Laboratories that work with small samples need a 0.5 mL flat-top microcentrifuge tube. One tube sees a sample through mixing, heating, freezing, storage and spinning, and is then thrown away. Users work gloved, with a pipette in the other hand, so they must be able to open and close it with one hand. The closure must not get lost or swapped between samples.

The last drop must be easy to reach with a pipette tip. Users judge the volume by eye and write on the top and the side with a marker pen. Samples are mostly water-based. The outside is wiped with 70% ethanol or dilute bleach.

The tube hangs in existing racks, heating blocks and rotor adapters, whose pockets support its wall during a spin. It is a cheap consumable, and cost matters more than anything except a sound seal.

| Item | Target or limit |
|---|---|
| Yearly volume | 20 million |
| Working volume | 0.5 mL, level at least 1 mm below the closure |
| Hole it hangs in | 8.1 mm diameter, 30 mm deep |
| Collar resting on the hole's top face | 10 ±0.2 mm across |
| Spin | 18,000 x g, full, liquid up to 1.2 g/mL |
| Temperature, closed | -80 to 100 °C, staying shut on a water sample |
| Temperature, open | 121 °C autoclave |
| Closing force | 40 N at most |
| Opening force | 25 N at most |
| Volume marks | 0.1 to 0.5 mL, within 5% |
| Empty mass | 0.6 g at most |
| Delivery | Sterile, in bags of 1,000 |

---

**What the loads ask**

The spin is the largest load. The liquid weighs 0.6 g and the tube about 0.53 g, so at 18,000 x g they pull with 0.00113 kg × 18,000 × 9.81 = 200 N. The pocket should carry much of this, but I size the neck as if the collar carried it all.

The hot block loads the closure. Trapped air heated from 20 to 100 °C, plus steam, gives about 129 kPa above atmosphere. On a 6.4 mm bore (32 mm²) that is 4.1 N. Air squeezed in by closing raises it to an estimated 5.5 N.

The thumb limits pull the other way: the closure must hold when hot, yet open at 25 N.

**Closing with one hand, 20 million times a year**

| Closure | For | Against |
|---|---|---|
| Screw cap with gasket | Strong hold | Two or three pieces to make and join; needs two hands |
| Loose push-in stopper | Simple moulds | Gets lost or swapped; must be fitted or packed separately |
| Cap tethered by a moulded hinge | One piece, one hand, no assembly | Seal and hinge must share one material |

The tethered cap wins. The whole product becomes one moulding.

**Fitting 0.5 mL into the hole**

The barrel is 7.9 mm across under the flange, leaving 0.1 mm a side in the hole. The tube is 30 mm long from rim to tip, and 28.8 mm of that hangs below the 1.2 mm flange.

A cone over the full depth would gather the last drop well. From a 6.4 mm bore down to the same tip, though, it holds only about 0.42 mL below the closure. A flat-bottomed cylinder holds plenty but spreads the last drop over its floor. So the upper part is nearly straight, with 1° of draft, and the last 13.5 mm is a cone of 16° included angle with a rounded well.

The 0.5 mL level then lies 5.3 mm below the rim, and the plug ends at 2.7 mm. That leaves 2.6 mm of air. The space below the plug is about 0.58 mL, enough for 0.5 mL of water that freezes to 0.545 mL.

**Wall: strength against mass**

The wall is 0.75 mm. Hoop stress peaks in the cone, about 16 mm below the surface: 1,200 × 18,000 × 9.81 × 0.016 = 3.4 MPa of pressure, times 2.26/0.75, gives 10.2 MPa. The neck has 16.3 mm² of section, so 200 N gives 12 MPa. Polypropylene yields near 30 MPa at room temperature. A 1 mm wall would add about 0.1 g and break the mass limit.

**A seal that springs, and a ring that holds**

A solid plug would be roughly nine times stiffer in squeeze than a 0.5 mm ring of the same size, and would cool slowly. I make the plug hollow: 0.6 mm thick at its root, 0.5 mm behind the bead and 0.4 mm at the lip.

The rounded bead is 6.52 mm across and presses into a 6.4 mm band, a squeeze of 0.12 mm. Friction alone would have to hold the cap, and the squeeze relaxes with heat. A snap ring of 6.2 mm therefore sits just above the shut bead, with its underside at 45°. The bead passes 0.32 mm of interference to get behind it. The step isn't loaded while the cap is simply shut, so it doesn't relax.

The lead-in turns the thumb's push into squeeze. It starts steep and flattens out 2.1 mm deep, so the slope falls as the squeeze rises. The bead first touches it 1.7 mm before home. The cap's rim then stops on the flange.

**Making the fold happen in one place**

A plain 0.5 mm strap curled into the same loop would strain its skin by 0.25/0.48 = 52%. A web 0.3 mm thick and 1.5 mm long forms a half circle of 0.48 mm mean radius, with 0.15/0.48 = 31%. Polypropylene takes this when the melt has flowed across the fold. The 0.5 mm strap ends stay nearly straight.

The web yields at 30 MPa × 4 mm × 0.3²/4 = 2.7 N mm, or 0.3 N at the cap's middle. It lies 8.7 mm from the tube's axis, midway to the plug's axis, so the plug arrives over the mouth.

**Somewhere for the thumb**

A tab reaches 2.2 mm past the flange, opposite the hinge. Its underside rises toward the end, which is 2 mm above the rack's face, so a thumb gets under it. The cap is cored between plug and rim to keep its walls even, but a bridge stays solid from plug to tab to carry the thumb's load.

**One material, one shot**

HDPE folds and seals well but is too close to melting at 121 °C. Polycarbonate stands the heat but cracks in a thin hinge. Medical polypropylene does both, resists ethanol and bleach, and is translucent enough to show the level. The grade must be radiation-stable, because the tubes are sterilised in their bags.

| Piece | Material | Process | What it asks of the shape |
|---|---|---|---|
| Tube with cap, 1 off | PP medical, unpigmented | Injection moulding, one shot, cap open flat | 1° draft; thin, even walls; undercuts that can strip |

In a 32-cavity mould with a 10 s cycle, 20 million tubes take 625,000 shots, or about 1,740 hours.

Moulded flat, the cap's top lies level with the flange's underside and the plug points along the tube's axis. The cavity leaves first and the plug's pin draws back, which frees the walls to flex. A sleeve on the flange and pins on the cap's rim then strip the ring (3.2% undercut) and the bead (4.9%).

The marks are 0.04 mm deep and the frosted writing patch 0.02 mm, with sloping flanks so that they leave the cavity. Short extra marks stand beside 0.2 and 0.4 mL. The cap's flat top takes writing too, but has no frosting; whether ink holds there and on the patch through an ethanol wipe needs a trial.

**From mould to bag**

There are no bought parts and nothing is joined. Mould and eject with the cap open, flex the hinge while warm, inspect, sample for cap force and leaks, then count, bag and irradiate.

**Check against the brief**

| Target | Verdict |
|---|---|
| 20 million a year | Met: about 1,740 h on 32 cavities |
| 0.5 mL, 1 mm clear | Met: 2.6 mm |
| 8.1 × 30 mm hole | Met: 7.9 mm across, 28.8 mm deep |
| Collar 10 ±0.2 mm | Met: 10 mm |
| 18,000 x g | To be tested; 12 MPa at the neck |
| -80 to 100 °C, shut on water | To be tested; 5.5 N of push against an estimated 8 to 12 N of hold at 100 °C |
| 121 °C, open | To be tested |
| Closing, 40 N | Missed if friction is high, at 47 N; otherwise an estimated 24 to 35 N, to be tested |
| Opening, 25 N | To be tested; estimated 16 to 21 N |
| Marks within 5% | Met on nominal sizes: within 2 µL, read at the mark's centre, against 5 µL allowed at 0.1 mL. Not shown with moulding tolerances: 0.1 mm of core height adds 1.9 µL there, so moulded tubes must be checked by weighing water |
| 0.6 g | Met: 0.53 g |
| Sterile, bags of 1,000 | To be tested |
| Low cost | Not costed; resin, mould, machine time, bagging and irradiation must be priced |

Weak spots to cure first:
- Ethanol heated to 100 °C may lift the cap, as there is no separate lock: its vapour reaches about 225 kPa where steam has 101, which adds 0.124 MPa × 32 mm² = 4 N and makes the push 9.5 N, and hot, flammable liquid could spray the user. Every bag must therefore be printed with a warning never to heat ethanol or other volatile solvents in a shut tube; that print isn't designed yet. If the buyer does expect such samples to be heated, the cap needs a lock.
- The closing force depends on friction and on a 0.12 mm squeeze, so each cavity's steel is trimmed to hold 0.1 to 0.15 mm. High friction still gives 47 N, which misses the 40 N limit. If the force follows the interference, a 6.25 mm snap ring would bring it to 47 × 0.27/0.32 = 40 N, but with 0.15 mm of squeeze it would still be 47 × 0.30/0.32 = 44 N, and a wider ring also holds less against the 5.5 N push at 100 °C. Before release, trials of ring width and squeeze together must find a pair that meets both limits. The model still has the 6.2 mm ring.
- Opening may stress one spot of the plug's root to an estimated 40 MPa, which is above yield. The 0.6 mm root must be thickened or its 0.3 mm radius enlarged until the estimate falls below 30 MPa, and repeated opening needs testing.
- The hinge must not be worked while frozen. The buyer must be asked whether users can always thaw a tube before opening it.

Weak spots I accept:
- The solid tab may sink a little.
- On a sharp-edged hole, the radius under the flange can seat the tube about 0.03 mm high.

design.py (build123d, millimetres) builds the pieces and their assembly, and ends with product, the parts list, where each made piece names the folder of its shop programs. Its other words: bodies: what moves as one, the first standing still; holds_by: the pair that keeps a setting, or hand, or load; stops: copies that meet at the end of a range; order: each copy with the way it comes from, and how far; show: about six seconds of the product at work; stands: false if it is held, hung or bolted down; tube: a soft hose that may be pinched shut; limbs: a latch, tab or flap that bends as part of its piece; yearly: how many are made in a year; spec: the ratings, loads, sizes and flows of such a product.

FILE: design.py
from math import acos, atan, atan2, copysign, cos, degrees, hypot, pi, radians, sin, tan

from build123d import *


# Body: its axis is z, the top of the flange is z = 0, the hinge lies toward +x
LENGTH, BARREL_D, FLANGE_D = 30, 7.9, 10  # standard "tube 0.5", for a hole of 8.1
FLANGE_T, EDGE_R, PARTING_R = 1.2, 0.2, 0.3
DRAFT, WALL, FLOOR = 1, 0.75, 1
CONE_L, CONE_ANGLE = 13.5, 8
SHOULDER_R, TIP_R, WELL_R = 8, 1.7, 1
BORE_D = 6.4  # sealing band, just under the snap ring
LEAD_D, LEAD_L, LEAD_R, MOUTH_R = 7, 1.3, 6, 0.6  # the lead-in flattens out as the squeeze rises
RING_D, RING_AT, RING_R = 6.2, 2.3, 0.1  # snap ring; its underside, at 45 degrees, lies right behind the shut bead

# Graduations and frosted writing patch, etched so lightly that they leave the cavity without scuffing
TICKS = {100: 60, 200: 60, 300: 60, 400: 30, 500: 60}  # microlitres: arc
STUBS, SCALE_AT, STUB_AT, STUB_ARC = (200, 400), 90, 135, 16  # short marks beside the scale; bearings from the hinge
TICK_W, TICK_DEPTH = 0.4, 0.04
PATCH_TOP, PATCH_L, PATCH_ARC, PATCH_DEPTH = 4.5, 10.5, 60, 0.02  # opposite the hinge

# Cap: drawn shut, with its rim on the flange; cored from below, in and round the plug, to the barrel's wall
CAP_D, CAP_H, HEEL_X, HEEL_W, RIM_W = 9.8, 1.4, 5.4, 5, 0.8
TAB_X, TAB_W, TAB_T, TAB_R, TAB_BEVEL = 7.2, 4.8, 0.6, 0.8, 2.4
BRIDGE_W, BRIDGE_ANGLE = 4, 30  # left solid from the plug to the tab, to bear the thumb
PLUG_D, PLUG_BORE, PLUG_DEPTH, ROOT_R = 6.3, 5.1, 2.7, 0.3  # diameters at the root; depth below the rim
LIP_T, LIP_L = 0.4, 0.4  # the plug's end flares out to its bead
BEAD_L, BEAD_R = 0.25, 0.15  # from the plug's end to the bead's back
SQUEEZE = 0.12  # bead over band, on the diameter; each cavity's steel is trimmed to keep it from 0.1 to 0.15

# Strap and living hinge: shut, the web is a half circle about the hinge line
STRAP_W, STRAP_T, STRAP_FLAT = 4, 0.5, 0.4
WEB_T, WEB_L = 0.3, 1.5
HINGE_X, HINGE_Z = 8.7, (CAP_H - FLANGE_T) / 2
WEB_Z = HINGE_Z - WEB_L / pi  # the strap rises a little to the web, so that only the web need bend
BACK = 103  # past flat, where the tab reaches the barrel
AJAR = 128  # the cap's angle from shut when it has been closed once and has sprung back
OPEN = 180  # drawn flat and not ajar, because the plug must leave the mould along the tube's axis

SLOPE, CONE_SLOPE = tan(radians(DRAFT)), tan(radians(CONE_ANGLE))
SHOULDER_Z, PLATE_Z, BEAD_D = CONE_L - LENGTH, CAP_H - WALL, BORE_D + SQUEEZE
SHOULDER_D = BARREL_D + 2 * (SHOULDER_Z + FLANGE_T) * SLOPE
SWUNG = Pos(HINGE_X, 0, HINGE_Z) * Rot(Y=OPEN) * Pos(-HINGE_X, 0, -HINGE_Z)  # takes the cap from shut to open


def outside_r(z):
    return SHOULDER_D / 2 + (z - SHOULDER_Z) * (SLOPE if z > SHOULDER_Z else CONE_SLOPE)


def level(microlitres):
    """Height of the liquid, from the cone's volume and the taper below or above the shoulder."""
    wide = SHOULDER_D / 2 - WALL
    cone = pi * (wide**3 - (wide - (CONE_L - FLOOR) * CONE_SLOPE) ** 3) / (3 * CONE_SLOPE)
    slope = SLOPE if microlitres > cone else CONE_SLOPE
    return SHOULDER_Z + ((wide**3 + 3 * slope * (microlitres - cone) / pi) ** (1 / 3) - wide) / slope


def corners(sketch, *points):
    return [sketch.vertices().sort_by_distance(p)[0] for p in points]


def tangent(x, y):
    """Where the cap's straight side, from (x, y), runs into its circle."""
    return Vector(CAP_D / 2, 0).rotate(Axis.Z, degrees(atan2(y, x) + copysign(acos(CAP_D / 2 / hypot(x, y)), x)))


def strap_line(end_z, web_z):
    """One face of the strap, from inside the flange over the web into the cap's heel; gives its two ends."""
    start, root, web = (BARREL_D / 2 + EDGE_R, end_z), (HEEL_X + STRAP_FLAT, end_z), (HINGE_X - WEB_L / 2, web_z)
    half = [Line(start, root), Spline(root, web, tangents=[(1, 0), (1, 0)]), Line(web, (HINGE_X, web_z))]
    mirror(half, about=Plane.YZ.offset(HINGE_X))
    return start, (2 * HINGE_X - start[0], end_z)


def body():
    shoulder, inside = (SHOULDER_D / 2, SHOULDER_Z), (SHOULDER_D / 2 - WALL, SHOULDER_Z)
    tip, well = (outside_r(-LENGTH), -LENGTH), (outside_r(FLOOR - LENGTH) - WALL, FLOOR - LENGTH)
    neck, seat, rim = (BARREL_D / 2, -FLANGE_T), (FLANGE_D / 2, -FLANGE_T), (FLANGE_D / 2 - FLANGE_T * SLOPE, 0)
    mouth, lead, ring = (LEAD_D / 2, 0), (RING_D / 2 + (RING_AT - LEAD_L) * SLOPE, -LEAD_L), (RING_D / 2, -RING_AT)
    band = (BORE_D / 2, -RING_AT - (BORE_D - RING_D) / 2)
    marks = [(volume, SCALE_AT, arc) for volume, arc in TICKS.items()] + [(volume, STUB_AT, STUB_ARC) for volume in STUBS]
    ticks = [(level(volume) - TICK_W / 2, TICK_W, bearing, arc, TICK_DEPTH) for volume, bearing, arc in marks]
    patch = (-PATCH_TOP - PATCH_L, PATCH_L, 180, PATCH_ARC, PATCH_DEPTH)
    with BuildPart() as part:
        with BuildSketch(Plane.XZ) as wall:
            Polygon((0, -LENGTH), tip, shoulder, neck, seat, rim, mouth, lead, ring, band, inside, well,
                    (0, FLOOR - LENGTH), align=None)
            fillet(corners(wall, tip), TIP_R)
            fillet(corners(wall, well), WELL_R)
            fillet(corners(wall, shoulder, inside), SHOULDER_R)
            fillet(corners(wall, rim, neck), EDGE_R)
            fillet(corners(wall, seat), PARTING_R)
            fillet(corners(wall, mouth), MOUTH_R)
            fillet(corners(wall, lead), LEAD_R)
            fillet(corners(wall, ring, band), RING_R)
        revolve(axis=Axis.Z)
        for z, high, bearing, arc, deep in [*ticks, patch]:  # sloping flanks let them strip from the cavity
            with BuildSketch(Plane.XZ.rotated((0, 0, bearing - arc / 2))):
                groove = [(z - deep, deep), (z + high + deep, deep), (z + high - deep, -deep), (z + deep, -deep)]
                Polygon([(outside_r(h) + out, h) for h, out in groove], align=None)
            revolve(axis=Axis.Z, revolution_arc=arc, mode=Mode.SUBTRACT)
    return part.part


def cap():
    tab, heel = (-TAB_X, TAB_W / 2), (HEEL_X, HEEL_W / 2)
    neck = (PLUG_D / 2 - (PLATE_Z + RING_AT) * SLOPE, -RING_AT)
    back, nose = (BEAD_D / 2, BEAD_L - PLUG_DEPTH), (BEAD_D / 2, -PLUG_DEPTH)
    flare = (PLUG_BORE / 2 + (PLATE_Z + PLUG_DEPTH - LIP_L) * SLOPE, LIP_L - PLUG_DEPTH)
    lip = (BEAD_D / 2 - LIP_T, -PLUG_DEPTH)
    floor, root, rim = (PLUG_BORE / 2, PLATE_Z), (PLUG_D / 2, PLATE_Z), (CAP_D / 2 - RIM_W, PLATE_Z)
    flank = (BRIDGE_W / 2 + CAP_H / tan(radians(BRIDGE_ANGLE)), CAP_H)
    with BuildPart() as part:
        with BuildSketch(Plane.XY.offset(CAP_H)) as outline:
            with BuildLine():
                Polyline((-TAB_X, 0), tab, tangent(*tab))
                RadiusArc(tangent(*tab), tangent(*heel), CAP_D / 2)
                Polyline(tangent(*heel), heel, (HEEL_X, 0))
                mirror(about=Plane.XZ)
            make_face()
            fillet(corners(outline, *[(x, side * y) for x, y in (tab, heel) for side in (1, -1)]), TAB_R)
        extrude(amount=-CAP_H)
        draft(part.faces().filter_by(lambda f: abs(f.normal_at().Z) < 0.5), Plane.XY.offset(CAP_H).reverse(), DRAFT)
        with BuildSketch(Plane.XZ) as bevel:  # the tab thins toward its end, to let the thumb under
            Polygon((-TAB_X, CAP_H - TAB_T), (-TAB_X, -TAB_T), (0, -TAB_T), (0, 0), (TAB_BEVEL - TAB_X, 0), align=None)
            fillet(corners(bevel, (TAB_BEVEL - TAB_X, 0)), TAB_R)
        extrude(amount=CAP_D, both=True, mode=Mode.SUBTRACT)
        fillet(part.faces().sort_by(Axis.Z)[-1].edges(), PARTING_R)
        fillet(part.edges().sort_by_distance((HEEL_X, 0, 0))[0], EDGE_R)
        with BuildSketch(Plane.XZ) as plug:  # plug with its sealing bead
            Polygon((0, PLATE_Z), root, neck, back, nose, (0, -PLUG_DEPTH), align=None)
            fillet(corners(plug, neck, back, nose), BEAD_R)
        revolve(axis=Axis.Z)
        fillet(part.edges().sort_by_distance((PLUG_D / 2, 0, 0))[0], ROOT_R)
        with BuildSketch(Plane.XZ) as hollow:
            Polygon((0, PLATE_Z), floor, flare, lip, (0, -PLUG_DEPTH), align=None)
            fillet(corners(hollow, floor, flare), ROOT_R)
        revolve(axis=Axis.Z, mode=Mode.SUBTRACT)
        with BuildPart(mode=Mode.SUBTRACT):  # groove between plug and rim, which runs out at the tab's bridge
            with BuildSketch(Plane.XZ) as groove:
                Polygon(root, (root[0] - CAP_H * SLOPE, -WALL), (rim[0] + CAP_H * SLOPE, -WALL), rim, align=None)
                fillet(corners(groove, root, rim), ROOT_R)
            revolve(axis=Axis.Z)
            with BuildSketch(Plane.YZ):
                Polygon((0, -BRIDGE_W / 2 * tan(radians(BRIDGE_ANGLE))), flank, (-flank[0], CAP_H), align=None)
            extrude(amount=-CAP_D / 2, mode=Mode.SUBTRACT)
    return part.part


def make_tube():
    with BuildPart() as tube:
        add(body())
        add(SWUNG * cap())
        with BuildSketch(Plane.XZ):
            with BuildLine():
                inner, outer = strap_line(STRAP_T - FLANGE_T, WEB_Z + WEB_T / 2), strap_line(-FLANGE_T, WEB_Z - WEB_T / 2)
                Line(outer[0], inner[0])
                Line(outer[1], inner[1])
            make_face()
        extrude(amount=STRAP_W / 2, both=True)
        roots = [(x, 0, STRAP_T - FLANGE_T) for x in (FLANGE_D / 2, 2 * HINGE_X - HEEL_X)]
        fillet([tube.edges().sort_by_distance(root)[0] for root in roots], ROOT_R)
    return tube.part


TILT = atan((FLANGE_D - SHOULDER_D) / 2 / (-FLANGE_T - SHOULDER_Z))
ROLL = atan((FLANGE_D - CAP_D) / 2 / (2 * HINGE_X))
LYING = (Pos(0, 0, FLANGE_D / 2 * cos(TILT) + FLANGE_T * sin(TILT))
         * Rot(Y=-degrees(TILT)) * Rot(X=-degrees(ROLL)) * Plane.YZ.location)


def placed(x, y, z, frame=Pos()):
    return (LYING * frame * Pos(x, y, z)).position


if __name__ == "__main__":
    assembly = Compound(children=[
        LYING * make_tube(),  # Tube-1
    ])

SEAL = ["cap", "Tube-1"]
SHUT, SPRUNG = -OPEN, AJAR - OPEN
EMPTY, FULL = 0.005, 0.01  # its weight in newtons
FOLD_TOP, FOLD_TAB = 0.3, 0.15  # newtons that the web resists with, at the cap's middle and at the tab
CAP_TOP, TAB = placed(0, 0, CAP_H, SWUNG), placed(TAB_BEVEL / 3 - TAB_X, 0, (CAP_H - TAB_T) * 2 / 3, SWUNG)
FLANGE = placed(0, 0, -FLANGE_T / 2)

product = {
    "name": "0.5 mL flat-top microcentrifuge tube",
    "yearly": 20_000_000,
    "pieces": {"Tube": {"folder": "tube", "material": "PP medical", "finish": "translucent #f2f2f5 plastic"}},
    "bodies": {"tube": ["Tube-1"]},
    # The web curls into a loop and rests at AJAR once folded; the strap gives 0.2 to centre the plug
    # Bead and ring hold the cap only when it is shut; at other angles the web's spring carries it
    "limbs": [{"name": "cap", "of": "Tube-1", "box": [[HINGE_X, -CAP_D, -CAP_D], [LENGTH, CAP_D, CAP_D]],
               "at": placed(HINGE_X, 0, HINGE_Z), "axis": placed(0, 1, 0) - placed(0, 0, 0),
               "range": [SHUT, BACK], "holds_by": SEAL}],
    "stops": [{"joint": "cap", "at": SHUT, "between": SEAL}],
    "order": [{"put": ["Tube-1"]}],
    "show": [{"move": {"cap": SPRUNG}, "seconds": 0.7}, {"move": {"cap": SHUT + 15}, "seconds": 1.5},
             {"move": {"cap": SHUT}, "seconds": 0.8}, {"move": {"cap": SHUT}, "seconds": 1},
             {"move": {"cap": SPRUNG}, "seconds": 0.8}, {"move": {"cap": SPRUNG}, "seconds": 1.2}],
    "stands": False,
    "spec": {
        "mates": [["Tube-1", "tube 0.5"]], "wetted": ["Tube-1"], "meets": ["water", "ethanol", "bleach", "autoclave"],
        "range_c": [-80, 121],  # shut up to 100, autoclaved open, and the cap is not worked while frozen
        "rcf": 18000, "grams": 0.53,
        "acts": [
            {"act": "lift", "mate": "bench", "grip": "Tube-1", "at": placed(0, 0, -PATCH_TOP),
             "curve": [[0, EMPTY], [LENGTH, EMPTY]], "source": "worked"},
            {"act": "snap cap close", "joint": "cap", "from": 0, "to": SHUT, "grip": "cap", "at": CAP_TOP,
             "hold": "Tube-1", "by": [SEAL, "cap"], "source": "worked",
             "curve": [[0, 0], [SPRUNG, FOLD_TOP], [SHUT + 12, FOLD_TOP], [SHUT + 9, 19], [SHUT + 5, 35], [SHUT + 2, 29],
                       [SHUT + 1, 5], [SHUT, 35]]},
            {"act": "tube into hole", "mate": "tube 0.5 hole", "grip": "Tube-1", "at": FLANGE,
             "curve": [[0, -FULL], [LENGTH - FLANGE_T, -FULL]], "source": "worked"},
            {"act": "tube from hole", "mate": "tube 0.5 hole", "grip": "Tube-1", "at": FLANGE,
             "curve": [[0, FULL], [LENGTH - FLANGE_T, FULL]], "source": "worked"},
            {"act": "snap cap open", "joint": "cap", "from": SHUT, "to": 0, "grip": "cap", "at": TAB,
             "hold": "Tube-1", "by": [SEAL, "cap"], "source": "worked",
             "curve": [[SHUT, 0], [SHUT + 2, 18], [SHUT + 3, 10], [SHUT + 7, 7], [SHUT + 12, -FOLD_TAB], [SPRUNG, 0],
                       [0, FOLD_TAB]]},
        ],
    },
}
